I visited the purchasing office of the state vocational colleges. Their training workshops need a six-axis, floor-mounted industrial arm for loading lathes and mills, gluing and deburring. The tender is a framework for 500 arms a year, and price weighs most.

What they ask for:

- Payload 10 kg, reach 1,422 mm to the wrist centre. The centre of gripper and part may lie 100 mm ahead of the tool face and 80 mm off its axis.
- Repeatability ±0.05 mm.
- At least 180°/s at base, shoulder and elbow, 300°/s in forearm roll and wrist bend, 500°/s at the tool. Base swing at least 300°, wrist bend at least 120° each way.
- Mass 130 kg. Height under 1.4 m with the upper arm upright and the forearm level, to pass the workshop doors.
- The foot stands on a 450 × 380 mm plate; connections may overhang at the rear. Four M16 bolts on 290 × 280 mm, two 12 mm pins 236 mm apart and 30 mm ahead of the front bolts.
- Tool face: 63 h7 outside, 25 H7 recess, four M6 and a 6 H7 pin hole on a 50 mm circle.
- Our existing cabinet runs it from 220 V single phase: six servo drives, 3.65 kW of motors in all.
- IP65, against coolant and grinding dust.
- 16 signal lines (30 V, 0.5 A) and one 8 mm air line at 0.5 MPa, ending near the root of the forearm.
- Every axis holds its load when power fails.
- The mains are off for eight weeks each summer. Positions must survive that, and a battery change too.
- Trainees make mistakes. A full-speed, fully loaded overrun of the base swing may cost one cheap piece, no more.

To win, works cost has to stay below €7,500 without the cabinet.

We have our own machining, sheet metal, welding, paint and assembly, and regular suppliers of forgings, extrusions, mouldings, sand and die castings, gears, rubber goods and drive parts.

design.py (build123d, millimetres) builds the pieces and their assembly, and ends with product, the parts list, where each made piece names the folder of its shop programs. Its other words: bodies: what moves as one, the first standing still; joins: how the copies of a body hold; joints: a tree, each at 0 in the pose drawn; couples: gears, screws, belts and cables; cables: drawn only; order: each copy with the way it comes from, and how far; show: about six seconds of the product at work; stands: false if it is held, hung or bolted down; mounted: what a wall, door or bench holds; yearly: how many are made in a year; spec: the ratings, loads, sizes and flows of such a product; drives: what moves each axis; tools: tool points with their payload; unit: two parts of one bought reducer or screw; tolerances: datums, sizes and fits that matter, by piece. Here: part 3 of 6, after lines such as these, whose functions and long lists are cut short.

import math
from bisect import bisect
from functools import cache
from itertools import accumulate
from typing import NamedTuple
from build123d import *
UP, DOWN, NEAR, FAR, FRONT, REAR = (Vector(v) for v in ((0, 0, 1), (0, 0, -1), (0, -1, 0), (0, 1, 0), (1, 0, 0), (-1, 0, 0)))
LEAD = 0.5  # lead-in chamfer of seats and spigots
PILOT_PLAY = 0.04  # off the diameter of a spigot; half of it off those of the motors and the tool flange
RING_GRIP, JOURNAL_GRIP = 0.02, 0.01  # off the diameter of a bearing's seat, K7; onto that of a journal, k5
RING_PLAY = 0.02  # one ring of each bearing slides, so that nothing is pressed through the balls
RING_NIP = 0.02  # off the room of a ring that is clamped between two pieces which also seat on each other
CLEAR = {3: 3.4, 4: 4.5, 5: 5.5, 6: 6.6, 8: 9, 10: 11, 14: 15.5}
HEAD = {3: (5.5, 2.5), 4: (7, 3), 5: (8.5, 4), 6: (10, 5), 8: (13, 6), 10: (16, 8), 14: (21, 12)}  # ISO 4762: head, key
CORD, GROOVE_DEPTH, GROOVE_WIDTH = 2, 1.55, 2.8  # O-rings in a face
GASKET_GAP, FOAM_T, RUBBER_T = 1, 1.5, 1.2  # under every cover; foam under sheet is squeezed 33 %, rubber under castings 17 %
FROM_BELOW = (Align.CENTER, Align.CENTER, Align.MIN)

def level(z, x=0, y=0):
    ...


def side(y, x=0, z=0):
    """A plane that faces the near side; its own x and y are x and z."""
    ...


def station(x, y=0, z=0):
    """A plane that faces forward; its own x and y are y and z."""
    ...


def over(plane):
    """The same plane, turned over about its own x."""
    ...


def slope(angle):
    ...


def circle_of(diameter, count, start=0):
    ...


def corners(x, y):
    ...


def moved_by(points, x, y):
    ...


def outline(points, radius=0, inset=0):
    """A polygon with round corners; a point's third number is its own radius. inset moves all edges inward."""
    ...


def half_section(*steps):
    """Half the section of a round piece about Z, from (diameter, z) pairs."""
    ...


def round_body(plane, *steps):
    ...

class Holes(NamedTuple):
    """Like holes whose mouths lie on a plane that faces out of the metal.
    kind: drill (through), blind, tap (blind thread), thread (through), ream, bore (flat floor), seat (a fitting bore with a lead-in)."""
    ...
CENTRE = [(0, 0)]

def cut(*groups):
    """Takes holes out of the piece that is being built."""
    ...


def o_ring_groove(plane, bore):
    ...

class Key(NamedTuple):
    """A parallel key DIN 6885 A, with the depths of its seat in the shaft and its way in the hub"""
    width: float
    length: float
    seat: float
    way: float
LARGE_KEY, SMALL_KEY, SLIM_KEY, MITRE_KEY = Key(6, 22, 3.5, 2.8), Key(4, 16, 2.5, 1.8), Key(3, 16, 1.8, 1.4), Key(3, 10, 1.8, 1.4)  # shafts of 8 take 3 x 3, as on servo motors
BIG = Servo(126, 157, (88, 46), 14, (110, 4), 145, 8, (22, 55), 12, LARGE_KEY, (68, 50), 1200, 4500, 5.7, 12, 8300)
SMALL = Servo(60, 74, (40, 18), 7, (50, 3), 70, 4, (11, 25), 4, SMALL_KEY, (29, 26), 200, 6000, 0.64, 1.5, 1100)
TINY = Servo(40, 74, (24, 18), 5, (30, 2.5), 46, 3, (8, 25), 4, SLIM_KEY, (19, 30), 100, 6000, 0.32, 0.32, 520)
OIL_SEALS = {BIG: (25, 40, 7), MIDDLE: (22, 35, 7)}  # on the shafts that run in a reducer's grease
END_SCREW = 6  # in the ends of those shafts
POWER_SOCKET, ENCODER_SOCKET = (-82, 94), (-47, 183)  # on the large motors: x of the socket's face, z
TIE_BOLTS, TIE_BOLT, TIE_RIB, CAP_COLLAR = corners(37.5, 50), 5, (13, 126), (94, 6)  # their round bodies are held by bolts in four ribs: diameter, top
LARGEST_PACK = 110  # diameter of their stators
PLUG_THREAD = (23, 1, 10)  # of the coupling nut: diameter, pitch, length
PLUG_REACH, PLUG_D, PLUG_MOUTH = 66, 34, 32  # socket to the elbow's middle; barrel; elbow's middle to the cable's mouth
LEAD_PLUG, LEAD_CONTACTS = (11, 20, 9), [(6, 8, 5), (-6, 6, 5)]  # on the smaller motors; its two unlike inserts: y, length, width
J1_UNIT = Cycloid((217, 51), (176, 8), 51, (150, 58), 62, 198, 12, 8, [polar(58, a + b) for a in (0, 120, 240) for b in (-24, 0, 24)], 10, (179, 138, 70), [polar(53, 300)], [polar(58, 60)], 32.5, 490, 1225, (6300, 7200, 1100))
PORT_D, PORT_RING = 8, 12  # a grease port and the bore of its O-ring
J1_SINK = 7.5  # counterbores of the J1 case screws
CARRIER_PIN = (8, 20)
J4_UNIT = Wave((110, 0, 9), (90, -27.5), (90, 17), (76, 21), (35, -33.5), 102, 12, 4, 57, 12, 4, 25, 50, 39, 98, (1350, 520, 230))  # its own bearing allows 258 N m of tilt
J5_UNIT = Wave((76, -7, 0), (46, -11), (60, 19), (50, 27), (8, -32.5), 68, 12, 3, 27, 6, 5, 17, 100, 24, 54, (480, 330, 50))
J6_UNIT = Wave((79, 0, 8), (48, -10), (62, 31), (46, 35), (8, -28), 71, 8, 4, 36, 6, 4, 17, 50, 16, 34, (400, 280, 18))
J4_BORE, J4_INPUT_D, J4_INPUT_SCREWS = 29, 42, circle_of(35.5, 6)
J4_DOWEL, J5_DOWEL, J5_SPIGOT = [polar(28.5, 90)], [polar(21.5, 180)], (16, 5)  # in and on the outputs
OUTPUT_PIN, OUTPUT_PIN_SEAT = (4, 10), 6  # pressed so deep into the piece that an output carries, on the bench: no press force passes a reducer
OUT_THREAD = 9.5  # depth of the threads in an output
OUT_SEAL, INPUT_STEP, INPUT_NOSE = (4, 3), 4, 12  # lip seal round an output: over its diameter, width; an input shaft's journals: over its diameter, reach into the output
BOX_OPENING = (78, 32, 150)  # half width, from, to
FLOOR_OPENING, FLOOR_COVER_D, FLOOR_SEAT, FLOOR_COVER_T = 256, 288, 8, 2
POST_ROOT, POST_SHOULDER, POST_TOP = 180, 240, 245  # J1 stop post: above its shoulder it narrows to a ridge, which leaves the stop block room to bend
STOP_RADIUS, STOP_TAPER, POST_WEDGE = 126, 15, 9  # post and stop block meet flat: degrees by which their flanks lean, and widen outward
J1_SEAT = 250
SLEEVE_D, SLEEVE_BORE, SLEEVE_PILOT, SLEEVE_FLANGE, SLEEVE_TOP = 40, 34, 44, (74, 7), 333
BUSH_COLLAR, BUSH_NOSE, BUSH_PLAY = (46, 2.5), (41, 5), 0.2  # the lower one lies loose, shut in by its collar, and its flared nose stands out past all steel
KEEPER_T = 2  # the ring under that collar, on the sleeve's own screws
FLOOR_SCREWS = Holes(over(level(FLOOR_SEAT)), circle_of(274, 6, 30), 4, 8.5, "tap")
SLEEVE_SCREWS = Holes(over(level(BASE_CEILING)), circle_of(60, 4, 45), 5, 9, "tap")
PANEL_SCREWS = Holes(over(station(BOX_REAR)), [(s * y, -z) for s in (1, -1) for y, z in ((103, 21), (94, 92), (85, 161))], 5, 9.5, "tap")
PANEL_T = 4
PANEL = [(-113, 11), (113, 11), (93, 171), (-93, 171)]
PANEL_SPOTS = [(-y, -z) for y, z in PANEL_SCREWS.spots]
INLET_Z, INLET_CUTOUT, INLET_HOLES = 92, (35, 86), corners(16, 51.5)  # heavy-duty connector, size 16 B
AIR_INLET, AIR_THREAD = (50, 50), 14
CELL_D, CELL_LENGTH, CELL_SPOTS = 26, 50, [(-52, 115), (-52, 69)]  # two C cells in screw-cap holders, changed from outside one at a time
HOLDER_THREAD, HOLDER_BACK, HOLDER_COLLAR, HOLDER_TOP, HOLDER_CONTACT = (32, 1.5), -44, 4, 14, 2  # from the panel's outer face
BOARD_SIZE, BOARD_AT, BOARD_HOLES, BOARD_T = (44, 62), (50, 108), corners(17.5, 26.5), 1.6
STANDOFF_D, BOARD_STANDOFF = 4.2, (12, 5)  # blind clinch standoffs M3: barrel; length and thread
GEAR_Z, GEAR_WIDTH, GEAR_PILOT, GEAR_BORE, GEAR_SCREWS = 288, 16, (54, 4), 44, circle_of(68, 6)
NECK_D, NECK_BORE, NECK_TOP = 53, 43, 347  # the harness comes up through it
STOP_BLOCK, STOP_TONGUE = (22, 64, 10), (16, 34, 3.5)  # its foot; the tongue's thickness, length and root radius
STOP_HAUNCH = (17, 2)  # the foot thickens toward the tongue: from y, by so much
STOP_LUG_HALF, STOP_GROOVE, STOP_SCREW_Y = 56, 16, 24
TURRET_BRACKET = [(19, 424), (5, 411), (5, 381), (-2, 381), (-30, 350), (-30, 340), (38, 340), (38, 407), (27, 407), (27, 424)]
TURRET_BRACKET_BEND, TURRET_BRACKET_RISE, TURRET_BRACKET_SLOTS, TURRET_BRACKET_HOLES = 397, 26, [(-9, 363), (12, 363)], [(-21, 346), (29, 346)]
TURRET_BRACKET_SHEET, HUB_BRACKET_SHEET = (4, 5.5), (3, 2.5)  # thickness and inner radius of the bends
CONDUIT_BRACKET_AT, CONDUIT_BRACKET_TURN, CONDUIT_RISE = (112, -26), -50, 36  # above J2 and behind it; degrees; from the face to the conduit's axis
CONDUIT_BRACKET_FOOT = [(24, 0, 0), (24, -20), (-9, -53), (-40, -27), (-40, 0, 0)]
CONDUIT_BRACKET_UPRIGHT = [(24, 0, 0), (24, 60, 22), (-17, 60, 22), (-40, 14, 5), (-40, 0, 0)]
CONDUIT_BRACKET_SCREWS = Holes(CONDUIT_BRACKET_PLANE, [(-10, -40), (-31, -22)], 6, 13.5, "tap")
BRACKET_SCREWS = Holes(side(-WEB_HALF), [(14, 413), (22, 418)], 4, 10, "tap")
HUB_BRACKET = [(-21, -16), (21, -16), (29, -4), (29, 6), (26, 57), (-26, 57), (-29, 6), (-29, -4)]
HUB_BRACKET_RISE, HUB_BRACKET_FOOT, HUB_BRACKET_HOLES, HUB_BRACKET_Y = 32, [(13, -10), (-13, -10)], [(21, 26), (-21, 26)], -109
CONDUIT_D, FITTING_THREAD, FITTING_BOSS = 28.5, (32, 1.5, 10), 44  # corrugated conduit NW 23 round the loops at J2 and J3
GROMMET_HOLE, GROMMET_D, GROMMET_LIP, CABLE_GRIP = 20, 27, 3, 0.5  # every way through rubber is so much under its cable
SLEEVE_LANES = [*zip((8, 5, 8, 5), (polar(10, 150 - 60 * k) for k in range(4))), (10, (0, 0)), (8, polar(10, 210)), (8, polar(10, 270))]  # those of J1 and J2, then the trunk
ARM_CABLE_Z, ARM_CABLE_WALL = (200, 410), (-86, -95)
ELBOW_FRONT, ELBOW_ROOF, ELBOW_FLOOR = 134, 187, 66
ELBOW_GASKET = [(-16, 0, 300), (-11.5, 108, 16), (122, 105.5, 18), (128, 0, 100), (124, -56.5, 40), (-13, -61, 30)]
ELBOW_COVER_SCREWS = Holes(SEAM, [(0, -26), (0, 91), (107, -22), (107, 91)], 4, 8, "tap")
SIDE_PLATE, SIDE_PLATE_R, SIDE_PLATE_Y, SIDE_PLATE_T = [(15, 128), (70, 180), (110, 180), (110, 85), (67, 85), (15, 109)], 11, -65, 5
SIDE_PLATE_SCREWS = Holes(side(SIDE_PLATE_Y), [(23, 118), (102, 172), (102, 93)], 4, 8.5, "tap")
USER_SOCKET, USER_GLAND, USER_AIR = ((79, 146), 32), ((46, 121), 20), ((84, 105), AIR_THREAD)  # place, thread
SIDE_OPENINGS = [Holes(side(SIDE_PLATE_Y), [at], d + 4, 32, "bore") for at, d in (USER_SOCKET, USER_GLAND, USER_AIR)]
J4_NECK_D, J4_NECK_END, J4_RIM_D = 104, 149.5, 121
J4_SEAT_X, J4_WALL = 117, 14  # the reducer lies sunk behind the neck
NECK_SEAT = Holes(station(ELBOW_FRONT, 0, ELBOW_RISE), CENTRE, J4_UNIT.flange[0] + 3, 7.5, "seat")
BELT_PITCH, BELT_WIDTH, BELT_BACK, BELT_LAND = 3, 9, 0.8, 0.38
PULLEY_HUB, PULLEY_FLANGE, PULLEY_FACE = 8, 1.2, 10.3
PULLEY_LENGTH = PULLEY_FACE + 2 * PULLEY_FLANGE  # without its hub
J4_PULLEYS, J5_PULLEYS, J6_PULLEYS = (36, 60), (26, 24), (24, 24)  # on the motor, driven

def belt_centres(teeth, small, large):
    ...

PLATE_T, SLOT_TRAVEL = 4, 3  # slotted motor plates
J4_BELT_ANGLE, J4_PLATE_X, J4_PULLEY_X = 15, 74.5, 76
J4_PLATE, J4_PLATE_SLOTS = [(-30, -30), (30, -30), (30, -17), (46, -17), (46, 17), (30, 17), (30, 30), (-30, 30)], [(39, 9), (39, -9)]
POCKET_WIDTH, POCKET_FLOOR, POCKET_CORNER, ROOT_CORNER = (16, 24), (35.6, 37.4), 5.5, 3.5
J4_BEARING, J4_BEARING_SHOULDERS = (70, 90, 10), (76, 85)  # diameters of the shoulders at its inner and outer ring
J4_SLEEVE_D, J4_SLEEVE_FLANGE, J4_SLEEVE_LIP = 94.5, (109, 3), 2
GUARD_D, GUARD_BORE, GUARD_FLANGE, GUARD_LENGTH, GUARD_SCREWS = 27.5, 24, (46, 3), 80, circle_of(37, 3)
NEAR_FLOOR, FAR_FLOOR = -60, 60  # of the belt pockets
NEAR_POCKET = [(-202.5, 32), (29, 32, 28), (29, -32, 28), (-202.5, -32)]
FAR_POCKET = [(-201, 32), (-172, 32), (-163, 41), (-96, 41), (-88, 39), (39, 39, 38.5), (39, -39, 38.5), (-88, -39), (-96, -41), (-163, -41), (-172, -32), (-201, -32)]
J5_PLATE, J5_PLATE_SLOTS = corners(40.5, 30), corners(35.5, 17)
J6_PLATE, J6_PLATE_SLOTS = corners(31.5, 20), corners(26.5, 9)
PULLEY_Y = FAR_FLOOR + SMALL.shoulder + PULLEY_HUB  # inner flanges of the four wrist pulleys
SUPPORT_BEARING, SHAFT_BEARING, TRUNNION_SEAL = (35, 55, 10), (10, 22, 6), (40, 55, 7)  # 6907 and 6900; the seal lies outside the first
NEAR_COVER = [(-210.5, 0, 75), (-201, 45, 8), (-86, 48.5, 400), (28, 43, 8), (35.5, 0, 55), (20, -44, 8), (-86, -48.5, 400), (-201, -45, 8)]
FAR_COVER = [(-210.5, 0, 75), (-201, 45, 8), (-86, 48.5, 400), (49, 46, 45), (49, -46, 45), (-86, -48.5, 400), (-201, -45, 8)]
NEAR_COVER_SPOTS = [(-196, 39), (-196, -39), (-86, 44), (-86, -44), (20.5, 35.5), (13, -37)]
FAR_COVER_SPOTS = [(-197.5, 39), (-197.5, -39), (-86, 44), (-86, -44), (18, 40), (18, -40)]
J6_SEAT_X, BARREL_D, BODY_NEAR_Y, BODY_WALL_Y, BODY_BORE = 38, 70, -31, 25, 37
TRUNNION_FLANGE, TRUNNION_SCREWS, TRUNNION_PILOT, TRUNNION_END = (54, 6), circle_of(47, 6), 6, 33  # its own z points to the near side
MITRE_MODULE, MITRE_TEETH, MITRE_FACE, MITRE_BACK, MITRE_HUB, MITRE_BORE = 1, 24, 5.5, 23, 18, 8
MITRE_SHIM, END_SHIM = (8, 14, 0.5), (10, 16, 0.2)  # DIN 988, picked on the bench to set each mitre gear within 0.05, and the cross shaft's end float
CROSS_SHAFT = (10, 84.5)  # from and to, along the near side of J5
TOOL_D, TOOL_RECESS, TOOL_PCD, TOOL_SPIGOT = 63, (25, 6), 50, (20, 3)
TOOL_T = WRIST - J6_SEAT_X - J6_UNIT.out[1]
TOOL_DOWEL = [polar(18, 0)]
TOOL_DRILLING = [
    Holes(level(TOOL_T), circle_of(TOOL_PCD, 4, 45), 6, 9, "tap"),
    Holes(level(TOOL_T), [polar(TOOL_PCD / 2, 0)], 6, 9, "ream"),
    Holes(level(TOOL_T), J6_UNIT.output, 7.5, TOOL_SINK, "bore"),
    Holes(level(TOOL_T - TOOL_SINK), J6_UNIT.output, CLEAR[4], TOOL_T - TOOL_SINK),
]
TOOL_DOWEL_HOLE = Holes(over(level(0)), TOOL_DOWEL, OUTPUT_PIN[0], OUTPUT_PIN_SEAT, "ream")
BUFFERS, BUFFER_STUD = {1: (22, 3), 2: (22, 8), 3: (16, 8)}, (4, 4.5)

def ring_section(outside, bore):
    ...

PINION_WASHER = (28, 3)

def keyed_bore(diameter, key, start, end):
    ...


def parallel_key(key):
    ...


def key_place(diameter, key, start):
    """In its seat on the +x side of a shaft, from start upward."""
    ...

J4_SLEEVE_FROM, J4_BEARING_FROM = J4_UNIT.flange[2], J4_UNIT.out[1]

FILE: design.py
J4_SLEEVE_BORE, J4_BEARING_TO = J4_BEARING[1] + RING_PLAY / 2, J4_BEARING_FROM + J4_BEARING[2] - RING_NIP
J4_SLEEVE_SEAT, J4_SLEEVE_TO = J4_SLEEVE_FROM + J4_SLEEVE_FLANGE[1], J4_BEARING_FROM + J4_BEARING[2] + J4_SLEEVE_LIP
J4_SLEEVE_OUTSIDE = [(J4_SLEEVE_FLANGE[0], J4_SLEEVE_FROM), (J4_SLEEVE_FLANGE[0], J4_SLEEVE_SEAT), (J4_SLEEVE_D, J4_SLEEVE_SEAT), (J4_SLEEVE_D, J4_SLEEVE_TO - LEAD), (J4_SLEEVE_D - 2 * LEAD, J4_SLEEVE_TO)]
J4_SLEEVE_INSIDE = [(J4_SLEEVE_BORE + 2 * LEAD, J4_SLEEVE_FROM), (J4_SLEEVE_BORE, J4_SLEEVE_FROM + LEAD), (J4_SLEEVE_BORE, J4_BEARING_TO), (J4_BEARING_SHOULDERS[1], J4_BEARING_TO), (J4_BEARING_SHOULDERS[1], J4_SLEEVE_TO)]
J4_SLEEVE_HOLES = Holes(level(J4_SLEEVE_SEAT), J4_UNIT.spots, CLEAR[4], J4_SLEEVE_FLANGE[1])
J4_SPACER_D, J4_SPACER_FROM = J4_BEARING[1] - 0.1, J4_UNIT.front[1]
J4_SPACER_OUTSIDE = [(J4_SPACER_D, J4_SPACER_FROM), (J4_SPACER_D, J4_BEARING_FROM - LEAD), (J4_SPACER_D - 2 * LEAD, J4_BEARING_FROM)]
J4_SPACER_INSIDE = [(J4_BEARING_SHOULDERS[1], z) for z in (J4_SPACER_FROM, J4_BEARING_FROM)]


def make_j4_bearing_sleeve():
    with BuildPart() as sleeve:
        revolve(ring_section(J4_SLEEVE_OUTSIDE, J4_SLEEVE_INSIDE), Axis.Z)
        cut(J4_SLEEVE_HOLES)
    return sleeve.part


def make_j4_bearing_spacer():
    with BuildPart() as spacer:
        revolve(ring_section(J4_SPACER_OUTSIDE, J4_SPACER_INSIDE), Axis.Z)
    return spacer.part


NECK_LENGTH, NECK_GRIP, NECK_SLOPE = J4_NECK_END - ELBOW_FRONT, 0.09, 4.5  # the ring that covers the J4 reducer's screws, from the elbow's front
NECK_OUTSIDE = [(NECK_SEAT.d - 1, -NECK_SEAT.depth), (NECK_SEAT.d + NECK_GRIP, LEAD - NECK_SEAT.depth), (NECK_SEAT.d + NECK_GRIP, 0), (J4_NECK_D, NECK_SLOPE), (J4_NECK_D, NECK_LENGTH - LEAD), (J4_NECK_D - 2 * LEAD, NECK_LENGTH)]
NECK_INSIDE = [(J4_UNIT.flange[0], -NECK_SEAT.depth), (J4_UNIT.flange[0], -0.5), (J4_SLEEVE_D + 1.5, -0.5), (J4_SLEEVE_D + 1.5, NECK_LENGTH)]


def make_j4_neck_ring():
    with BuildPart() as ring:
        revolve(ring_section(NECK_OUTSIDE, NECK_INSIDE), Axis.Z)
    return ring.part


GUARD_OUTSIDE = [(GUARD_D, -GUARD_LENGTH), (GUARD_D, 0), (GUARD_FLANGE[0], 0), (GUARD_FLANGE[0], GUARD_FLANGE[1])]
GUARD_INSIDE = [(GUARD_BORE + 2, -GUARD_LENGTH), (GUARD_BORE, 3 - GUARD_LENGTH), (GUARD_BORE, 0), (GUARD_BORE + 3, GUARD_FLANGE[1])]  # both mouths are flared
GUARD_HOLES = Holes(level(GUARD_FLANGE[1]), GUARD_SCREWS, CLEAR[3], GUARD_FLANGE[1])


def make_j4_cable_guard():
    with BuildPart() as guard:
        revolve(ring_section(GUARD_OUTSIDE, GUARD_INSIDE), Axis.Z)
        cut(GUARD_HOLES)
    return guard.part


SUPPORT_CLIP, SHAFT_CLIP = (33, 1.5, 1.6), (9.6, 1, 1.1)  # DIN 471 for 35 and 10: groove diameter, thickness, groove width
JOURNAL_FROM, JOURNAL_TO = BODY_NEAR_Y - NEAR_FLOOR - SUPPORT_BEARING[2], BODY_NEAR_Y - NEAR_FLOOR
TRUNNION_JOURNAL, SHAFT_SEAT = SUPPORT_BEARING[0] - RING_PLAY, SHAFT_BEARING[1] + RING_PLAY
TRUNNION_OUTSIDE = [(BODY_BORE - 1, -TRUNNION_PILOT), (BODY_BORE - PILOT_PLAY, LEAD - TRUNNION_PILOT), (BODY_BORE - PILOT_PLAY, 0), (TRUNNION_FLANGE[0], 0), TRUNNION_FLANGE, (TRUNNION_SEAL[0], TRUNNION_FLANGE[1]),
                    (TRUNNION_SEAL[0], JOURNAL_FROM - 2), (TRUNNION_SEAL[0] - 1.4, JOURNAL_FROM), (TRUNNION_JOURNAL, JOURNAL_FROM), (TRUNNION_JOURNAL, TRUNNION_END - LEAD), (TRUNNION_JOURNAL - 2 * LEAD, TRUNNION_END)]
TRUNNION_INSIDE = [(SHAFT_SEAT + 2 * LEAD, -TRUNNION_PILOT), (SHAFT_SEAT, LEAD - TRUNNION_PILOT), (SHAFT_SEAT, SHAFT_BEARING[2] - TRUNNION_PILOT), (19, SHAFT_BEARING[2] - TRUNNION_PILOT),
                   (19, TRUNNION_END - SHAFT_BEARING[2]), (SHAFT_SEAT, TRUNNION_END - SHAFT_BEARING[2]), (SHAFT_SEAT, TRUNNION_END - LEAD), (SHAFT_SEAT + 2 * LEAD, TRUNNION_END)]
TRUNNION_HOLES = Holes(level(TRUNNION_FLANGE[1]), TRUNNION_SCREWS, CLEAR[3], TRUNNION_FLANGE[1])


def clip_groove(clip, z):
    return round_body(level(z), (clip[0], 0), (clip[0] + 4, 0), (clip[0] + 4, clip[2]), (clip[0], clip[2]))


def make_j5_trunnion():
    with BuildPart() as trunnion:
        revolve(ring_section(TRUNNION_OUTSIDE, TRUNNION_INSIDE), Axis.Z)
        add(clip_groove(SUPPORT_CLIP, JOURNAL_TO), mode=Mode.SUBTRACT)
        cut(TRUNNION_HOLES)
    return trunnion.part


CROSS_COLLAR, CROSS_OUTER = -BODY_NEAR_Y - TRUNNION_PILOT, TRUNNION_END - BODY_NEAR_Y  # outer faces of its two bearings
CROSS_CLIP_Z, MITRE_SHOULDER = CROSS_OUTER + END_SHIM[2], MITRE_BACK + MITRE_SHIM[2]
CROSS_JOURNAL, HUB_PLAY = SHAFT_BEARING[0] + JOURNAL_GRIP, 0.01  # the second is off the seats of gear and pulley
CROSS_OUTSIDE = [(MITRE_BORE - 1, CROSS_SHAFT[0]), (MITRE_BORE - HUB_PLAY, CROSS_SHAFT[0] + LEAD), (MITRE_BORE - HUB_PLAY, MITRE_SHOULDER), (12.5, MITRE_SHOULDER), (12.5, CROSS_COLLAR), (CROSS_JOURNAL, CROSS_COLLAR),
                 (CROSS_JOURNAL, CROSS_CLIP_Z), (SHAFT_BEARING[0] - HUB_PLAY, CROSS_CLIP_Z + SHAFT_CLIP[2]), (SHAFT_BEARING[0] - HUB_PLAY, CROSS_SHAFT[1] - LEAD), (SHAFT_BEARING[0] - 2 * LEAD, CROSS_SHAFT[1])]
CROSS_KEYS = [(MITRE_BORE, MITRE_KEY, CROSS_SHAFT[0] + 2), (SHAFT_BEARING[0], SLIM_KEY, CROSS_SHAFT[1] - 2 - SLIM_KEY.length)]  # diameter, key, from


def make_j6_cross_shaft():
    with BuildPart() as shaft:
        revolve(ring_section(CROSS_OUTSIDE, [(0, z) for z in CROSS_SHAFT]), Axis.Z)
        add([clip_groove(SHAFT_CLIP, CROSS_CLIP_Z), *[key_place(*seat) * parallel_key(seat[1]) for seat in CROSS_KEYS]], mode=Mode.SUBTRACT)
    return shaft.part


TOOL_OUTSIDE = [(TOOL_SPIGOT[0] - 1, -TOOL_SPIGOT[1]), (TOOL_SPIGOT[0] - PILOT_PLAY / 2, LEAD - TOOL_SPIGOT[1]), (TOOL_SPIGOT[0] - PILOT_PLAY / 2, 0), (TOOL_D - 2 * LEAD, 0), (TOOL_D, LEAD), (TOOL_D, TOOL_T - LEAD), (TOOL_D - 2 * LEAD, TOOL_T)]
TOOL_INSIDE = [(0, -TOOL_SPIGOT[1]), (0, TOOL_T - TOOL_RECESS[1]), (TOOL_RECESS[0], TOOL_T - TOOL_RECESS[1]), (TOOL_RECESS[0], TOOL_T - LEAD), (TOOL_RECESS[0] + 2 * LEAD, TOOL_T)]


def make_tool_flange():
    with BuildPart() as flange:
        revolve(ring_section(TOOL_OUTSIDE, TOOL_INSIDE), Axis.Z)
        cut(*TOOL_DRILLING, TOOL_DOWEL_HOLE)
    return flange.part


STOP_HOLES = Holes(level(STOP_BLOCK[2]), [(0, s * STOP_SCREW_Y) for s in (1, -1)], CLEAR[8], STOP_BLOCK[2])
STOP_PLAY = 0.1


def stop_block_section():
    (_, wide, foot), (thick, long, root), (haunch, rise) = STOP_BLOCK, STOP_TONGUE, STOP_HAUNCH
    knee, tip = J1_SEAT + STOP_GROOVE - POST_SHOULDER, foot + long
    half = [((wide - STOP_PLAY) / 2, 0, 0), ((wide - STOP_PLAY) / 2, foot, 0), (haunch, foot, root), (thick / 2, foot + rise, root), (thick / 2, knee, 0), (thick / 2 - (tip - knee) * slope(STOP_TAPER), tip, 0)]
    return Plane.YZ * outline([*half, *[(-y, z, r) for y, z, r in half[::-1]]])


def make_j1_stop_block():
    with BuildPart() as block:
        extrude(stop_block_section(), amount=STOP_BLOCK[0] / 2, both=True)
        cut(STOP_HOLES)
    return block.part


# ================================================================ sheet pieces
def openings(spots, d, slot=0):
    """Round holes, or slots along y with that much travel."""
    shape = Face(Wire.make_circle(d / 2)) if not slot else outline(corners(d / 2, (d + slot) / 2), d / 2 - 0.05)
    return [Pos(x, y) * shape for x, y in spots]


def plate(face, thickness, holes=(), tapped=()):
    with BuildPart() as piece:
        extrude(face.cut(*holes) if holes else face, amount=thickness, dir=UP)
        if tapped:
            cut(*tapped)
    return piece.part


def disc(diameter):
    return Face(Wire.make_circle(diameter / 2))


def floor_cover_blank():
    return disc(FLOOR_COVER_D).cut(*openings(FLOOR_SCREWS.spots, CLEAR[4]))


def make_floor_cover():
    return plate(floor_cover_blank(), FLOOR_COVER_T)


def keeper_blank():
    return disc(SLEEVE_FLANGE[0]).cut(disc(BUSH_NOSE[0] + 3 * BUSH_PLAY), *openings(SLEEVE_SCREWS.spots, CLEAR[5]))


def make_bush_keeper():
    return plate(keeper_blank(), KEEPER_T)


def spacer_holes(spots, screw):
    """A foam gasket grips a shim ring at each screw, which sets its squeeze."""
    return openings(spots, 2 * screw - 0.4)


def panel_gasket_blank():
    half, low, high = BOX_OPENING
    return outline(PANEL, 7).cut(outline([(-half, low), (half, low), (half, high), (-half, high)], 12), *spacer_holes(PANEL_SPOTS, PANEL_SCREWS.d))


def floor_gasket_blank():
    return disc(FLOOR_COVER_D).cut(disc(FLOOR_OPENING), *spacer_holes(FLOOR_SCREWS.spots, FLOOR_SCREWS.d))


def elbow_gasket_blank():
    window = outline(ELBOW_GASKET, 0, 7).cut(*openings([(x + math.copysign(5, x - 50), y) for x, y in ELBOW_COVER_SCREWS.spots], 22))
    return outline(ELBOW_GASKET).cut(window, *openings(ELBOW_COVER_SCREWS.spots, CLEAR[4]))


def side_gasket_blank():
    return outline(SIDE_PLATE, SIDE_PLATE_R).cut(*[Pos(holes.spots[0]) * disc(holes.d) for holes in SIDE_OPENINGS], *spacer_holes(SIDE_PLATE_SCREWS.spots, SIDE_PLATE_SCREWS.d))


def j5_gasket_blank():
    return outline(FAR_COVER).cut(outline(FAR_POCKET, POCKET_CORNER), *openings(FAR_COVER_SPOTS, CLEAR[4]))


def j6_gasket_blank():
    return outline(NEAR_COVER).cut(outline(NEAR_POCKET, POCKET_CORNER), *openings(NEAR_COVER_SPOTS, CLEAR[4]))


def make_panel_gasket():
    return plate(panel_gasket_blank(), FOAM_T)


def make_floor_gasket():
    return plate(floor_gasket_blank(), FOAM_T)


def make_elbow_gasket():
    return plate(elbow_gasket_blank(), RUBBER_T)


def make_side_gasket():
    return plate(side_gasket_blank(), FOAM_T)


def make_j5_gasket():
    return plate(j5_gasket_blank(), RUBBER_T)


def make_j6_gasket():
    return plate(j6_gasket_blank(), RUBBER_T)


INLET_SCREWS = Holes(level(PANEL_T), moved_by(INLET_HOLES, 0, INLET_Z), 4, PANEL_T, "thread")
STANDOFF_HOLES = Holes(level(PANEL_T), moved_by(BOARD_HOLES, *BOARD_AT), STANDOFF_D, PANEL_T)
PANEL_DRILLING = [INLET_SCREWS, STANDOFF_HOLES, Holes(level(PANEL_T), [AIR_INLET], AIR_THREAD, PANEL_T, "thread", 1), Holes(level(PANEL_T), CELL_SPOTS, HOLDER_THREAD[0], PANEL_T, "thread", HOLDER_THREAD[1])]


def panel_blank():
    return outline(PANEL, 7).cut(outline(moved_by(corners(INLET_CUTOUT[0] / 2, INLET_CUTOUT[1] / 2), 0, INLET_Z), 2), *openings(PANEL_SPOTS, CLEAR[5]))


def make_rear_panel():
    return plate(panel_blank(), PANEL_T, tapped=PANEL_DRILLING)


SIDE_PLATE_TAPPING = [Holes(level(SIDE_PLATE_T), [at], d, SIDE_PLATE_T, "thread", fine) for (at, d), fine in ((USER_SOCKET, 1.5), (USER_GLAND, 1.5), (USER_AIR, 1))]


def side_plate_blank():
    return outline(SIDE_PLATE, SIDE_PLATE_R).cut(*openings(SIDE_PLATE_SCREWS.spots, CLEAR[4]))


def make_elbow_side_plate():
    return plate(side_plate_blank(), SIDE_PLATE_T, tapped=SIDE_PLATE_TAPPING)


def washer_blank():
    return disc(PINION_WASHER[0]).cut(disc(CLEAR[END_SCREW]))


def make_pinion_washer():
    return plate(washer_blank(), PINION_WASHER[1])


def motor_plate_blank(servo, points, slots, screw, turn=0):
    slot = Rot(0, 0, turn) * openings(CENTRE, CLEAR[screw], SLOT_TRAVEL)[0]
    return outline(points, 3).cut(disc(servo.pilot[0] + 0.3), *[Pos(x, y) * slot for x, y in slots])


MOTOR_PLATES = {4: (SMALL, J4_PLATE, J4_PLATE_SLOTS, 5, 90), 5: (SMALL, J5_PLATE, J5_PLATE_SLOTS, 4), 6: (TINY, J6_PLATE, J6_PLATE_SLOTS, 4)}


def motor_plate_tapping(axis):
    servo = MOTOR_PLATES[axis][0]
    return Holes(level(PLATE_T), servo.spots, servo.screw, PLATE_T, "thread")


def motor_plate(axis):
    return plate(motor_plate_blank(*MOTOR_PLATES[axis]), PLATE_T, tapped=[motor_plate_tapping(axis)])


def make_j4_motor_plate():
    return motor_plate(4)


def make_j5_motor_plate():
    return motor_plate(5)


def make_j6_motor_plate():
    return motor_plate(6)


def bent_section(line, thickness, radius):
    """The section of sheet whose underside follows a line of right-angled bends; radius is the inner one."""
    path = [Vector(*p) for p in line]
    under, top = [line[0]], [(line[0][0], line[0][1] + thickness)]
    for before, corner, after in zip(path, path[1:], path[2:]):
        a, b = (corner - before).normalized(), (after - corner).normalized()
        up, shifted = a.cross(b).Z > 0, corner + UP.cross(a + b) * thickness
        under.append((corner.X, corner.Y, radius + thickness * up))
        top.append((shifted.X, shifted.Y, radius + thickness * (not up)))
    return outline([*under, line[-1], (line[-1][0], line[-1][1] + thickness), *top[::-1]])


def bent(plan, line, thickness, radius):
    with BuildPart() as piece:
        extrude(Plane.YZ * bent_section(line, thickness, radius), amount=100, both=True)
        extrude(plan, amount=60, both=True, mode=Mode.INTERSECT)
    return piece.part


HUB_BRACKET_T, TURRET_BRACKET_T = HUB_BRACKET_SHEET[0], TURRET_BRACKET_SHEET[0]
HUB_BRACKET_LINE = [(-30, 0), (HUB_BRACKET_T, 0), (HUB_BRACKET_T, HUB_BRACKET_RISE - HUB_BRACKET_T), (70, HUB_BRACKET_RISE - HUB_BRACKET_T)]
TURRET_BRACKET_LINE = [(-80, TURRET_BRACKET_RISE), (-TURRET_BRACKET_T, TURRET_BRACKET_RISE), (-TURRET_BRACKET_T, 0), (50, 0)]


def hub_bracket_plan():
    return outline([(x, y, 2 * (y not in (-4, 6))) for x, y in HUB_BRACKET]).cut(*openings(HUB_BRACKET_FOOT + HUB_BRACKET_HOLES, CLEAR[4]))


def make_hub_bracket():
    return bent(hub_bracket_plan(), HUB_BRACKET_LINE, *HUB_BRACKET_SHEET)


def turret_bracket_plan():
    holes = openings(BRACKET_SCREWS.spots + TURRET_BRACKET_HOLES, CLEAR[4]) + openings(TURRET_BRACKET_SLOTS, 4, 6)
    return Pos(0, -TURRET_BRACKET_BEND) * outline(TURRET_BRACKET, 2).cut(*holes)


def make_turret_bracket():
    return bent(turret_bracket_plan(), TURRET_BRACKET_LINE, *TURRET_BRACKET_SHEET)


CONDUIT_BRACKET_T, CONDUIT_BRACKET_BEND = TURRET_BRACKET_SHEET
CONDUIT_BRACKET_THREAD = Holes(over(side(0, 0, CONDUIT_RISE)), CENTRE, FITTING_THREAD[0], CONDUIT_BRACKET_T, "thread", FITTING_THREAD[1])


def conduit_bracket_foot():
    return outline(CONDUIT_BRACKET_FOOT, 5).cut(*openings(CONDUIT_BRACKET_SCREWS.spots, CLEAR[6]))


def make_conduit_bracket():
    thick, radius = CONDUIT_BRACKET_T, CONDUIT_BRACKET_BEND
    with BuildPart() as bracket:
        extrude(Plane.YZ * outline([(-70, 0), (0, 0, radius + thick), (0, 70), (-thick, 70), (-thick, thick, radius), (-70, thick)]), amount=50, both=True)
        extrude(conduit_bracket_foot(), amount=70, dir=UP, mode=Mode.INTERSECT)
        extrude(side(0) * outline(CONDUIT_BRACKET_UPRIGHT), amount=70, dir=NEAR, mode=Mode.INTERSECT)
        cut(CONDUIT_BRACKET_THREAD)
    return bracket.part


def make_battery_board():
    return plate(outline(corners(BOARD_SIZE[0] / 2, BOARD_SIZE[1] / 2)), BOARD_T, openings(BOARD_HOLES, 3.2))


# ================================================================ bought parts
def turned(*steps):
    with BuildPart() as piece:
        revolve(half_section(*steps), Axis.Z)
    return piece.part


def tube(bore, outside, start, end):
    return turned((bore, start), (outside, start), (outside, end), (bore, end))


def hexagon(across_flats, start, end):
    return Solid.extrude(level(start) * outline(circle_of(across_flats / math.cos(math.pi / 6), 6)), UP * (end - start))


@cache
def cap_screw(d, length):
    head, key = HEAD[d]
    tip = min(0.12 * d, 0.6)
    with BuildPart() as screw:
        revolve(half_section((0, -length), (d - 2 * tip, -length), (d, tip - length), (d, 0), (head, 0), (head, 0.9 * d), (head - 0.2 * d, d), (0, d)), Axis.Z)
        add(hexagon(key, 0.45 * d, d), mode=Mode.SUBTRACT)
    return screw.part


@cache
def set_screw(d, length):
    with BuildPart() as screw:
        revolve(half_section((0, -length), (0.76 * d, -length), (d, 0.12 * d - length), (d, 0), (0, 0)), Axis.Z)
        add(hexagon(d / 2, -d / 2, 0), mode=Mode.SUBTRACT)
    return screw.part


@cache
def dowel(d, length):
    return turned((0, 0), (0.8 * d, 0), (d, 0.1 * d), (d, length - 0.1 * d), (0.8 * d, length), (0, length))


def o_ring(bore):
    with BuildPart() as ring:
        Torus((bore + CORD) / 2, CORD / 2)
    return ring.part


@cache
def grease_plug():
    with BuildPart() as plug:  # DIN 908 M10 x 1
        revolve(half_section((0, -8), (9, -8), (10, -7.5), (10, 0), (14, 0), (14, 3), (0, 3)), Axis.Z)
        add(hexagon(5, -2, 3), mode=Mode.SUBTRACT)
    return plug.part


def outer_ring(bore, outside, width):  # with its balls and seals as one ring
    deep = outside - bore
    return turned((bore + 0.72 * deep, 0), (outside, 0), (outside, width), (bore + 0.72 * deep, width), (bore + 0.72 * deep, width - 0.3), (bore + 0.36 * deep, width - 0.3), (bore + 0.36 * deep, 0.3), (bore + 0.72 * deep, 0.3))


def inner_ring(bore, outside, width):
    return tube(bore, bore + 0.34 * (outside - bore), 0, width)


def roller_race(bore, outside, width, gap=0):
    """Outline of a crossed roller bearing's inner ring, with the rollers and seals as one ridge"""
    d = bore + 0.4 * (outside - bore) + 2 * gap
    return [(d, 0), (d, 0.2 * width), (d + 0.6 * width, width / 2), (d, 0.8 * width), (d, width)]


def roller_inner_ring(bore, outside, width):
    return turned(*roller_race(bore, outside, width), (bore, width), (bore, 0))


def roller_outer_ring(bore, outside, width):
    return turned((outside, 0), (outside, width), *roller_race(bore, outside, width, 0.2)[::-1])


def lip_seal(shaft, bore, width):
    outside, lip = bore + 0.3, shaft - 0.6  # the rubber's size before it is fitted
    return turned((shaft + 3, 0), (bore - 1, 0), (outside, 0.7), (outside, width), (bore - 3, width), (bore - 3, 2), (shaft + 4, 2), (shaft + 4, width - 0.5), (shaft + 2, width - 0.5), (lip, 0.7 * width))


def shim_ring(bore, outside, thickness):
    return tube(bore + 0.1, outside, 0, thickness)


def shim(screw):
    return shim_ring(screw, 2 * screw, GASKET_GAP)


def circlip(clip, width):
    with BuildPart() as ring:
        with BuildSketch():
            with Locations((-width / 5, 0)):
                Circle(clip[0] / 2 + width * 0.8)
            with Locations((clip[0] / 2 + width / 2, 0)):
                RectangleRounded(1.6 * width, 3 * width, 0.3 * width)
            Circle(clip[0] / 2, mode=Mode.SUBTRACT)
            Rectangle(clip[0], width / 2, align=(Align.MIN, Align.CENTER), mode=Mode.SUBTRACT)
        extrude(amount=clip[1])
    return ring.part


def motor_key(servo):
    return key_place(servo.shaft[0], servo.key, 3 - servo.shaft[1]) * parallel_key(servo.key)


def motor_seal(servo):
    return Pos(0, 0, OIL_SEALS[servo][2] - servo.pilot[1]) * Rot(180, 0, 0) * lip_seal(*OIL_SEALS[servo])


def lead_socket(servo):
    """The face that a smaller motor's plug lies on: beside the encoder's cap, looking along the motor."""
    return level(servo.end, (LEAD_PLUG[0] - servo.frame) / 2)


def lead_thread(servo):
    return Holes(lead_socket(servo), CENTRE, 3, 8, "tap")


def lead_contacts(play=0):
    return [Solid.make_box(long + play, wide + play, 4 + play, level(-4 - play, -(long + play) / 2, y - (wide + play) / 2)) for y, long, wide in LEAD_CONTACTS]


@cache
def lead_plug():
    """Power, brake and encoder in one hood; the two leads leave through one end."""
    with BuildPart() as plug:
        extrude(outline(corners(LEAD_PLUG[0] / 2, LEAD_PLUG[1] / 2), 1), amount=LEAD_PLUG[2], dir=UP)
        add(lead_contacts())
        Hole(CLEAR[3] / 2)
    return plug.part


def end_thread(servo):
    return Holes(over(level(-servo.shaft[1])), CENTRE, END_SCREW, 15, "tap")


def servo_inside(servo):
    """Bore of the case, and where the stator's pack, the brake and the encoder begin."""
    pack = servo.flange + 0.14 * servo.frame
    return min(servo.frame - 6, servo.pcd - HEAD[servo.screw][0] - 6, LARGEST_PACK), pack, pack + servo.rotor[1] + 0.14 * servo.frame, servo.length + 1

@cache
def servo_case(servo):
    half, spot, relief = servo.frame / 2, servo.spots[0][0], HEAD[servo.screw][0] / 2 + 1.2
    bore, cap = servo_inside(servo)[0], servo.cap[0]
    with BuildPart() as case:
        with BuildSketch():
            Rectangle(servo.frame, servo.frame)
            Circle(servo.pcd / 2 + 1.2 * servo.screw, mode=Mode.INTERSECT)
        extrude(amount=servo.flange)
        with BuildSketch(level(servo.flange)):
            if servo is BIG:
                Circle(half - LEAD)
            else:
                Rectangle(servo.frame, servo.frame)
        extrude(amount=servo.length - servo.flange)
        chamfer(case.faces().sort_by(Axis.Z)[-1].edges(), servo.frame / 50)
        if servo is not BIG:
            with BuildSketch(level(servo.flange)):  # room for the flange screws
                with Locations(*corners(spot - relief + half / 2, spot - relief + half / 2)):
                    RectangleRounded(half, half, relief)
            extrude(amount=servo.length, mode=Mode.SUBTRACT)
        revolve(half_section((0, -servo.pilot[1]), (servo.pilot[0] - 1, -servo.pilot[1]), (servo.pilot[0] - PILOT_PLAY / 2, LEAD - servo.pilot[1]), (servo.pilot[0] - PILOT_PLAY / 2, 1), (0, 1)), Axis.Z)
        revolve(half_section((0, servo.length), (cap, servo.length), (cap, servo.end - 2), (cap - 4, servo.end), (0, servo.end)), Axis.Z)
        if servo is BIG:
            with Locations(*[(x, y, TIE_RIB[1]) for x, y in TIE_BOLTS]):
                Cylinder(TIE_RIB[0] / 2, TIE_RIB[1] - servo.flange, align=(Align.CENTER, Align.CENTER, Align.MAX))
                Cylinder(TIE_RIB[0] / 2 - 1, servo.length, align=FROM_BELOW, mode=Mode.SUBTRACT)
                Cylinder(HEAD[TIE_BOLT][0] / 2, TIE_BOLT, align=FROM_BELOW)
            with Locations((0, 0, servo.length)):
                Cylinder(CAP_COLLAR[0] / 2, CAP_COLLAR[1], align=FROM_BELOW)
            with Locations((0, 0, servo.length + CAP_COLLAR[1])):  # flutes of the cap
                with PolarLocations(cap / 2, 23, -132, 276):
                    Box(5, 4, servo.cap[1], align=FROM_BELOW, mode=Mode.SUBTRACT)
            for (x, z), start, size in ((POWER_SOCKET, -bore / 2, 42), (ENCODER_SOCKET, -30, 38)):
                extrude(station(start, 0, z) * outline(corners(size / 2, size / 2), 5), amount=x - start, dir=FRONT)
                extrude(station(x, 0, z) * disc(PLUG_THREAD[0]), amount=PLUG_THREAD[2], dir=REAR)
            extrude(station(-bore / 2, 0, 137) * outline(corners(24, 18), 5), amount=-22, dir=FRONT)  # brake terminal box
        else:
            with Locations((-half, 0, servo.length)):  # the keyed socket
                Box(half - cap / 2 + 4, LEAD_PLUG[1], servo.cap[1], align=(Align.MIN, Align.CENTER, Align.MIN))
            add([lead_socket(servo) * contact for contact in lead_contacts(0.2)], mode=Mode.SUBTRACT)
            cut(lead_thread(servo))
        journal = servo.shaft[0] + 3.2
        revolve(half_section((0, -6), (journal, -6), (journal, servo.flange), (bore, servo.flange), (bore, servo.length - 6), (journal, servo.length - 6), (journal, servo.length + 1), (cap - 8, servo.length + 1), (cap - 8, servo.end - 4), (0, servo.end - 4)), Axis.Z, mode=Mode.SUBTRACT)
        cut(Holes(level(servo.flange), servo.spots, CLEAR[servo.screw], servo.flange))
        if servo in OIL_SEALS:
            add(o_ring_groove(over(Plane.XY), servo.pilot[0] + 2), mode=Mode.SUBTRACT)
            cut(Holes(over(level(-servo.pilot[1])), CENTRE, *OIL_SEALS[servo][1:], "bore"))
    return case.part


@cache
def servo_stator(servo):
    (bore, pack, _, _), (rotor, length), turn = servo_inside(servo), servo.rotor, 0.1 * servo.frame
    return turned((rotor + 1, pack), (rotor + 4, pack), (rotor + 4, pack - turn), (bore - 4, pack - turn), (bore - 4, pack), (bore, pack), (bore, pack + length), (bore - 4, pack + length), (bore - 4, pack + length + turn),
                  (rotor + 4, pack + length + turn), (rotor + 4, pack + length), (rotor + 1, pack + length))


@cache
def servo_rotor(servo):
    (bore, pack, brake, encoder), (rotor, length), (shaft, reach) = servo_inside(servo), servo.rotor, servo.shaft
    journal, shoulder = shaft + 3, -servo.shoulder
    with BuildPart() as piece:
        revolve(half_section((0, -reach), (shaft - 1, -reach), (shaft, LEAD - reach), (shaft, shoulder), (journal, shoulder), (journal, servo.flange + 0.2), (journal + 4, servo.flange + 0.2), (journal + 4, pack), (rotor, pack), (rotor, pack + length),
                             (journal, pack + length), (journal, brake + 3.2), (bore - 9, brake + 3.2), (bore - 9, brake + 5.8), (journal, brake + 5.8), (journal, encoder + 3), (0, encoder + 3)), Axis.Z)
        add(motor_key(servo), mode=Mode.SUBTRACT)
        if servo in OIL_SEALS:
            cut(end_thread(servo))
    return piece.part


@cache
def servo_brake(servo):
    (bore, _, brake, _), journal = servo_inside(servo), servo.shaft[0] + 5
    return turned((journal, brake), (bore, brake), (bore, servo.length - 6), (journal, servo.length - 6), (journal, brake + 6), (bore - 8, brake + 6), (bore - 8, brake + 3), (journal, brake + 3))


@cache
def servo_encoder(servo):
    start, d, journal = servo_inside(servo)[3], min(servo.cap[0] - 9, 56), servo.shaft[0] + 4
    return turned((journal, start), (d, start), (d, servo.end - 7), (0, servo.end - 7), (0, start + 4), (journal, start + 4))


PLUG_NUT = Holes(over(Plane.XY), CENTRE, PLUG_THREAD[0], PLUG_THREAD[2] + 1, "thread", PLUG_THREAD[1])


@cache
def motor_plug():
    """A round elbow plug: its socket's face on z = 0, the cable leaves toward +x."""
    with BuildPart() as plug:
        revolve(half_section((0, 0), (30, 0), (30, 4), (PLUG_D + 1, 5), (PLUG_D + 1, 26), (30, 27), (30, 30), (PLUG_D, 31), (PLUG_D, 39), (28, 41), (28, PLUG_REACH - 4), (0, PLUG_REACH - 4)), Axis.Z)
        add(round_body(station(0, 0, PLUG_REACH), (0, -17), (22, -15), (PLUG_D, -7), (PLUG_D, 20), (30, 21), (30, PLUG_MOUTH), (18, PLUG_MOUTH), (18, PLUG_MOUTH - 5), (0, PLUG_MOUTH - 5)))
        cut(PLUG_NUT)
    return plug.part


def plug_places(motor):
    return [motor.location * Plane(origin=(x, 0, z), x_dir=NEAR, z_dir=REAR).location for x, z in (POWER_SOCKET, ENCODER_SOCKET)]


def cycloid_races(unit, gap=0):
    """Outline of the carrier where its two main bearings run in the case."""
    d, low, high = unit.carrier[0] + 2 * gap, 2 - unit.spigot[1], unit.nose
    return [(d, low + 4 - gap), (d + 10, low + 9 - gap), (d + 10, high - 11 + gap), (d, high - 6 + gap)]


def cycloid_case(unit):
    (flange, thick), (spigot, under), bore = unit.flange, unit.spigot, unit.carrier[0] + 0.6
    nose = [(spigot, thick), (spigot, unit.nose - 1), (spigot - 2, unit.nose)] if unit.nose > thick else []
    with BuildPart() as case:
        revolve(half_section((bore, -under), (spigot - 2, -under), (spigot - PILOT_PLAY, 1 - under), (spigot - PILOT_PLAY, 0), (flange - 2, 0), (flange, 1), (flange, thick - 1), (flange - 2, thick), *nose, (bore, unit.nose), *cycloid_races(unit, 0.3)[::-1]), Axis.Z)
        add(o_ring_groove(over(Plane.XY), unit.rings[0]), mode=Mode.SUBTRACT)
        cut(Holes(level(thick), unit.spots, CLEAR[unit.screw], thick))
        if not nose:
            cut(Holes(level(thick), unit.spots, 14, J1_SINK, "bore"))
    return case.part


def carrier_threads(unit):
    return Holes(level(unit.carrier[1]), unit.output, unit.output_screw, unit.output_screw + 10, "tap")


def cycloid_carrier(unit):
    (d, face), low = unit.carrier, 2 - unit.spigot[1]
    mouth = [(unit.bore, 9), (unit.bore + 8, 9), (unit.bore + 8, 2), (unit.bore, 2), (unit.bore, low)] if unit is J1_UNIT else [(unit.bore, low + 7), (40, low + 7), (40, low)]
    with BuildPart() as carrier:
        revolve(half_section((d, low), *cycloid_races(unit), (d, unit.nose), (d - PILOT_PLAY, unit.nose), (d - PILOT_PLAY, face - 1), (d - 2, face), (unit.bore, face), *mouth), Axis.Z)
        add([o_ring_groove(level(face), bore) for bore in unit.rings[1:]] + [o_ring_groove(level(face, *port), PORT_RING) for port in unit.ports], mode=Mode.SUBTRACT)
        cut(carrier_threads(unit), Holes(level(face), unit.ports, PORT_D, face - low))
        cut(Holes(level(face), unit.dowel, CARRIER_PIN[0] + 0.2, CARRIER_PIN[1] / 2 + 1))  # the pin only clocks it
    return carrier.part


J1_INPUT_THREADS = Holes(over(level(J1_SEAT - GEAR_Z)), GEAR_SCREWS, 5, 10.5, "tap")


def j1_input():
    top, d = J1_SEAT - GEAR_Z, J1_UNIT.bore - 0.2
    with BuildPart() as shaft:
        revolve(half_section((GEAR_BORE, top - GEAR_PILOT[1]), (GEAR_PILOT[0] - PILOT_PLAY, top - GEAR_PILOT[1]), (GEAR_PILOT[0] - PILOT_PLAY, top), (80, top), (80, top + 16), (d, top + 16), (d, 2.2), (d + 8, 2.2), (d + 8, 8.8), (d, 8.8), (d, 44), (GEAR_BORE, 44)), Axis.Z)
        cut(J1_INPUT_THREADS)
    return shaft.part


INPUT_GRIP = 14  # metal under the head of an input gear's screw


def input_gear(unit, servo, motor_z):
    """The reducer's input gear, bored for its motor, whose flange lies at motor_z."""
    start, end = motor_z + servo.shoulder, motor_z + servo.shaft[1]
    with BuildPart() as gear:
        revolve(half_section((0, start), (servo.shaft[0] + 13, start), (servo.shaft[0] + 13, end + 2.5), (unit.bore - 0.4, end + 2.5), (unit.bore - 0.4, unit.nose - 3), (11, unit.nose - 3), (11, end + INPUT_GRIP), (0, end + INPUT_GRIP)), Axis.Z)
        add(keyed_bore(servo.shaft[0], servo.key, start, end + 0.5), mode=Mode.SUBTRACT)
        cut(Holes(level(end + INPUT_GRIP), CENTRE, CLEAR[END_SCREW], INPUT_GRIP))
    return gear.part


def wave_race(unit, gap=0):
    """Outline of the output where its crossed roller bearing runs in the housing."""
    d, top = unit.out[0] + 2 * gap, unit.front[1]
    return [(d, top - 11), (d + 6, top - 8), (d, top - 5)]


def input_journal(unit):
    """Diameter on which an input shaft runs in its two ball bearings, before and behind the wave generator; they take the pull of belt or gear."""
    return unit.shaft[0] + INPUT_STEP * (unit is not J4_UNIT)


def wave_seal(unit):
    return tube(unit.out[0] - 0.5, unit.out[0] + OUT_SEAL[0] + 0.2, unit.front[1] - OUT_SEAL[1], unit.front[1])


def wave_housing(unit):
    (flange, low, high), (rear, back), (front, top), journal = unit.flange, unit.rear, unit.front, input_journal(unit) + 0.2
    rear, front = rear - PILOT_PLAY, front - PILOT_PLAY
    tail = [(rear - 1, back), (rear, back + LEAD), (rear, low)] if back < low else []
    with BuildPart() as housing:
        revolve(half_section((journal, back), *tail, (flange, low), (flange, high), (front, high), (front, top - LEAD), (front - 1, top), (unit.out[0] + 0.6, top), *wave_race(unit, 0.3)[::-1], (unit.out[0] + 0.6, 1),
                             (journal + 8, 1), (journal + 8, back + 6), (journal, back + 6)), Axis.Z)
        cut(Holes(level(high), unit.spots, CLEAR[unit.screw], high - low), Holes(level(top), CENTRE, unit.out[0] + OUT_SEAL[0], OUT_SEAL[1], "bore"))
        if unit is J6_UNIT:
            with Locations((0, 0, top)):  # screw heads of the bearing's outer ring
                with PolarLocations(27.5, 12):
                    Cylinder(2.2, 3, align=FROM_BELOW)
    return housing.part


def wave_threads(unit):
    return Holes(level(unit.out[1]), unit.output, unit.out_screw, OUT_THREAD, "tap")


def wave_dowel(unit):
    """The pin slides in here, and only clocks the output."""
    return Holes(level(unit.out[1]), {J4_UNIT: J4_DOWEL, J5_UNIT: J5_DOWEL, J6_UNIT: TOOL_DOWEL}[unit], OUTPUT_PIN[0] + 0.2, OUTPUT_PIN[1] - OUTPUT_PIN_SEAT + 1, "blind")


def wave_output(unit):
    d, face = unit.out[0] - PILOT_PLAY, unit.out[1]
    journal, (spigot, rise) = input_journal(unit) + 0.2, J5_SPIGOT
    boss = [(spigot - PILOT_PLAY / 2, face), (spigot - PILOT_PLAY / 2, face + rise - LEAD), (spigot - 1, face + rise), (0, face + rise)] if unit is J5_UNIT else [(0, face)]
    middle = [(journal, face), (journal, 1.3)] if unit is J4_UNIT else [*boss, (0, INPUT_NOSE + 0.5), (journal, INPUT_NOSE + 0.5), (journal, 1.3)]
    with BuildPart() as output:
        revolve(half_section((d, 1.3), *wave_race(unit, -PILOT_PLAY / 2), (d, face - LEAD), (d - 1, face), *middle), Axis.Z)
        cut(wave_threads(unit), wave_dowel(unit))
        if unit is J6_UNIT:
            cut(Holes(level(face), CENTRE, TOOL_SPIGOT[0], TOOL_SPIGOT[1] + 1, "seat"))
    return output.part


J4_INPUT_THREADS = Holes(over(level(J4_UNIT.shaft[1])), J4_INPUT_SCREWS, 3, 5, "thread")


INPUT_SEATS = {J5_UNIT: (FAR_FLOOR - PULLEY_Y, SLIM_KEY), J6_UNIT: (MITRE_SHOULDER - J6_SEAT_X, MITRE_KEY)}  # shoulder and key for the pulley and the mitre gear


def input_key(unit):
    key = INPUT_SEATS[unit][1]
    return key_place(unit.shaft[0], key, unit.shaft[1] + 2) * parallel_key(key)


def wave_input(unit):
    (d, end), back, journal = unit.shaft, unit.rear[1], input_journal(unit)
    generator = [(journal, back + 6.2), (journal + 7.6, back + 6.2), (journal + 7.6, 0.8), (journal, 0.8)]
    with BuildPart() as shaft:
        if unit is J4_UNIT:
            revolve(half_section((J4_BORE, end), (J4_INPUT_D, end), (J4_INPUT_D, back - 0.4), (d, back - 0.4), *generator, (d, unit.out[1] - 1), (J4_BORE, unit.out[1] - 1)), Axis.Z)
            cut(J4_INPUT_THREADS)
        else:
            shoulder = INPUT_SEATS[unit][0]
            revolve(half_section((0, end), (d - 1, end), (d, end + LEAD), (d, shoulder), (journal, shoulder), *generator, (journal, INPUT_NOSE), (0, INPUT_NOSE)), Axis.Z)
            add(input_key(unit), mode=Mode.SUBTRACT)
    return shaft.part


def pitch_radius(teeth):
    return teeth * BELT_PITCH / (2 * math.pi)


def pulley_teeth(teeth, flanged):
    tip = pitch_radius(teeth) - BELT_LAND
    with BuildPart() as rim:
        with BuildSketch(level(PULLEY_FLANGE)):
            Circle(tip)
            with PolarLocations(tip, teeth):
                SlotOverall(2.6, 2, mode=Mode.SUBTRACT)
        extrude(amount=PULLEY_FACE)
        with Locations((0, 0, 0), (0, 0, PULLEY_FLANGE + PULLEY_FACE)):  # the belt slides off a pulley without flanges
            Cylinder(tip + 2 if flanged else tip - 1.4, PULLEY_FLANGE, align=FROM_BELOW)
    return rim.part


# A key takes the torque of each mitre gear and each pulley but the hollow one, which is screwed on, and a shoulder its place; the set screw bears on the key, and takes up its play.
PULLEY_HUB_D, SET_SCREW, MITRE_SCREW_Z = 22, (3, 4), 18.5


def set_thread(bore, key, outside, z):
    return Holes(station(outside / 2, 0, z), CENTRE, SET_SCREW[0], (outside - bore) / 2 - key.way + 0.1, "thread")


def set_place(bore, key, z):
    return station(bore / 2 - key.seat + key.width + SET_SCREW[1], 0, z).location


class Pulley(NamedTuple):
    """Its hub lies under z = 0; where that is short, the set screw goes in between two teeth."""
    teeth: int
    bore: float
    key: Key
    hub: float
    flanged: bool

    @property
    def screw_z(self):
        return -3.5 if self.hub > 6 else PULLEY_LENGTH / 2

    @property
    def thread(self):
        return set_thread(self.bore, self.key, PULLEY_HUB_D if self.screw_z < 0 else 2 * pitch_radius(self.teeth), self.screw_z)


PULLEYS = {"J4 motor": Pulley(J4_PULLEYS[0], SMALL.shaft[0], SMALL.key, J4_PULLEY_X - J4_PLATE_X + PLATE_T - SMALL.shoulder, True),
           "J5 motor": Pulley(J5_PULLEYS[0], SMALL.shaft[0], SMALL.key, PULLEY_HUB, True), "J5 driven": Pulley(J5_PULLEYS[1], J5_UNIT.shaft[0], SLIM_KEY, PULLEY_HUB, False),
           "J6 motor": Pulley(J6_PULLEYS[0], TINY.shaft[0], TINY.key, PULLEY_HUB, True), "J6 driven": Pulley(J6_PULLEYS[1], SHAFT_BEARING[0], SLIM_KEY, PULLEY_Y - CROSS_CLIP_Z - SHAFT_CLIP[1], False)}


def pulley(name):
    size = PULLEYS[name]
    with BuildPart() as wheel:
        add(pulley_teeth(size.teeth, size.flanged))
        Cylinder(PULLEY_HUB_D / 2, size.hub, align=(Align.CENTER, Align.CENTER, Align.MAX))
        add(keyed_bore(size.bore, size.key, -size.hub, PULLEY_LENGTH), mode=Mode.SUBTRACT)
        cut(size.thread)
    return wheel.part


J4_PULLEY_GRIP = J4_SEAT_X + J4_UNIT.shaft[1] - J4_PULLEY_X


def hollow_pulley():
    with BuildPart() as wheel:
        add(pulley_teeth(J4_PULLEYS[1], False))
        Hole(J4_BORE / 2)
        cut(Holes(level(PULLEY_LENGTH), CENTRE, J4_INPUT_D + PILOT_PLAY, PULLEY_LENGTH - J4_PULLEY_GRIP, "seat"), Holes(level(J4_PULLEY_GRIP), J4_INPUT_SCREWS, CLEAR[3], J4_PULLEY_GRIP))
    return wheel.part


MITRE_THREAD = set_thread(MITRE_BORE, MITRE_KEY, MITRE_HUB, MITRE_SCREW_Z)


def belt(teeth, small, large):
    """Round a pulley at the origin and one further along x, with its width centred on z = 0."""
    r1, r2, centres = pitch_radius(small), pitch_radius(large), belt_centres(teeth, small, large)
    slant = math.asin((r1 - r2) / centres)
    run = centres * math.cos(slant)

    def point(s, h):  # s along the loop, clockwise from the top of the first pulley, and h outside the pitch line
        if s < run:
            return (r1 + h) * math.sin(slant) + s * math.cos(slant), (r1 + h) * math.cos(slant) - s * math.sin(slant)
        if (s := s - run) < r2 * (math.pi - 2 * slant):
            return centres + (r2 + h) * math.sin(slant + s / r2), (r2 + h) * math.cos(slant + s / r2)
        if (s := s - r2 * (math.pi - 2 * slant)) < run:
            return centres + (r2 + h) * math.sin(slant) - s * math.cos(slant), -(r2 + h) * math.cos(slant) - s * math.sin(slant)
        return (r1 + h) * math.sin(slant - (s - run) / r1), -(r1 + h) * math.cos(slant - (s - run) / r1)

    tooth = [(-1, 0), (-0.45, 1.1), (0.45, 1.1), (1, 0)]
    inside = Wire.make_polygon([point((k + 0.5) * BELT_PITCH + u, -BELT_LAND - deep) for k in range(teeth) for u, deep in tooth])
    (x1, y1), (x2, y2) = point(0, BELT_BACK), point(run, BELT_BACK)
    back = Wire([Edge.make_line((x1, y1), (x2, y2)), Edge.make_three_point_arc((x2, y2), (centres + r2 + BELT_BACK, 0), (x2, -y2)), Edge.make_line((x2, -y2), (x1, -y1)), Edge.make_three_point_arc((x1, -y1), (-r1 - BELT_BACK, 0), (x1, y1))])
    with BuildPart() as loop:
        extrude(Face(back, [inside]), amount=BELT_WIDTH / 2, both=True)
    return loop.part


@cache
def mitre_gear():
    """Straight teeth toward an apex at the origin, a tooth on +x; the hub lies up the z axis."""
    cone = MITRE_MODULE * MITRE_TEETH / math.sqrt(2)
    flank = [(-1.35, 0.93), (-0.5, 0.86), (0, 0.73), (0.5, 0.53), (1, 0.27)]  # height over the pitch cone and half thickness, in modules
    on_back = lambda height, across=0: Vector(cone + height * MITRE_MODULE, math.sqrt(2) * across * MITRE_MODULE, cone - height * MITRE_MODULE) / math.sqrt(2)
    heel, toe = [on_back(h, w) for h, w in flank] + [on_back(h, -w) for h, w in flank[::-1]], 1 - MITRE_FACE / cone
    tooth = Solid.make_loft([Wire.make_polygon([p * f for p in heel]) for f in (1, toe)], ruled=True)
    root, back = on_back(-1.2), on_back(-4)
    with BuildPart() as gear:
        revolve(half_section((MITRE_BORE, root.Z * toe), (2 * root.X * toe, root.Z * toe), (2 * root.X, root.Z), (MITRE_HUB, back.Z + back.X - MITRE_HUB / 2), (MITRE_HUB, MITRE_BACK), (MITRE_BORE, MITRE_BACK)), Axis.Z)
        with PolarLocations(0, MITRE_TEETH):
            add(tooth)
        add(keyed_bore(MITRE_BORE, MITRE_KEY, 0, MITRE_BACK), mode=Mode.SUBTRACT)
        cut(MITRE_THREAD)
    return gear.part


@cache
def buffer(axis):
    size, thick = BUFFERS[axis]
    with BuildPart() as pad:
        extrude(outline(corners(size / 2, size / 2), 2) if axis == 1 else disc(size), amount=thick, dir=UP)
        chamfer(pad.faces().sort_by(Axis.Z)[-1].edges(), 1)
        Cylinder(BUFFER_STUD[0] / 2, BUFFER_STUD[1], align=(Align.CENTER, Align.CENTER, Align.MAX))
    return pad.part


GROMMET_WALL = ARM_CABLE_WALL[0] - ARM_CABLE_WALL[1]


def cable_seal(lanes, *outside):
    with BuildPart() as seal:
        revolve(half_section((0, outside[0][1]), *outside, (0, outside[-1][1])), Axis.Z)
        for d, place in lanes:
            with Locations(place):
                Hole((d - CABLE_GRIP) / 2)
    return seal.part


def grommet(lanes):
    return cable_seal(lanes, (GROMMET_D - 3, GROMMET_LIP), (GROMMET_D, 0), (GROMMET_HOLE + 1, 0), (GROMMET_HOLE + 1, -GROMMET_WALL), (GROMMET_D - 3, -GROMMET_WALL), (GROMMET_HOLE, -GROMMET_WALL - GROMMET_LIP))


def neck_plug():
    return cable_seal(SLEEVE_LANES, (NECK_BORE - 1, -12), (NECK_BORE + 1.8, -9), (NECK_BORE + 1.8, 0), (NECK_D - 3, 0), (NECK_D - 3, GROMMET_LIP))
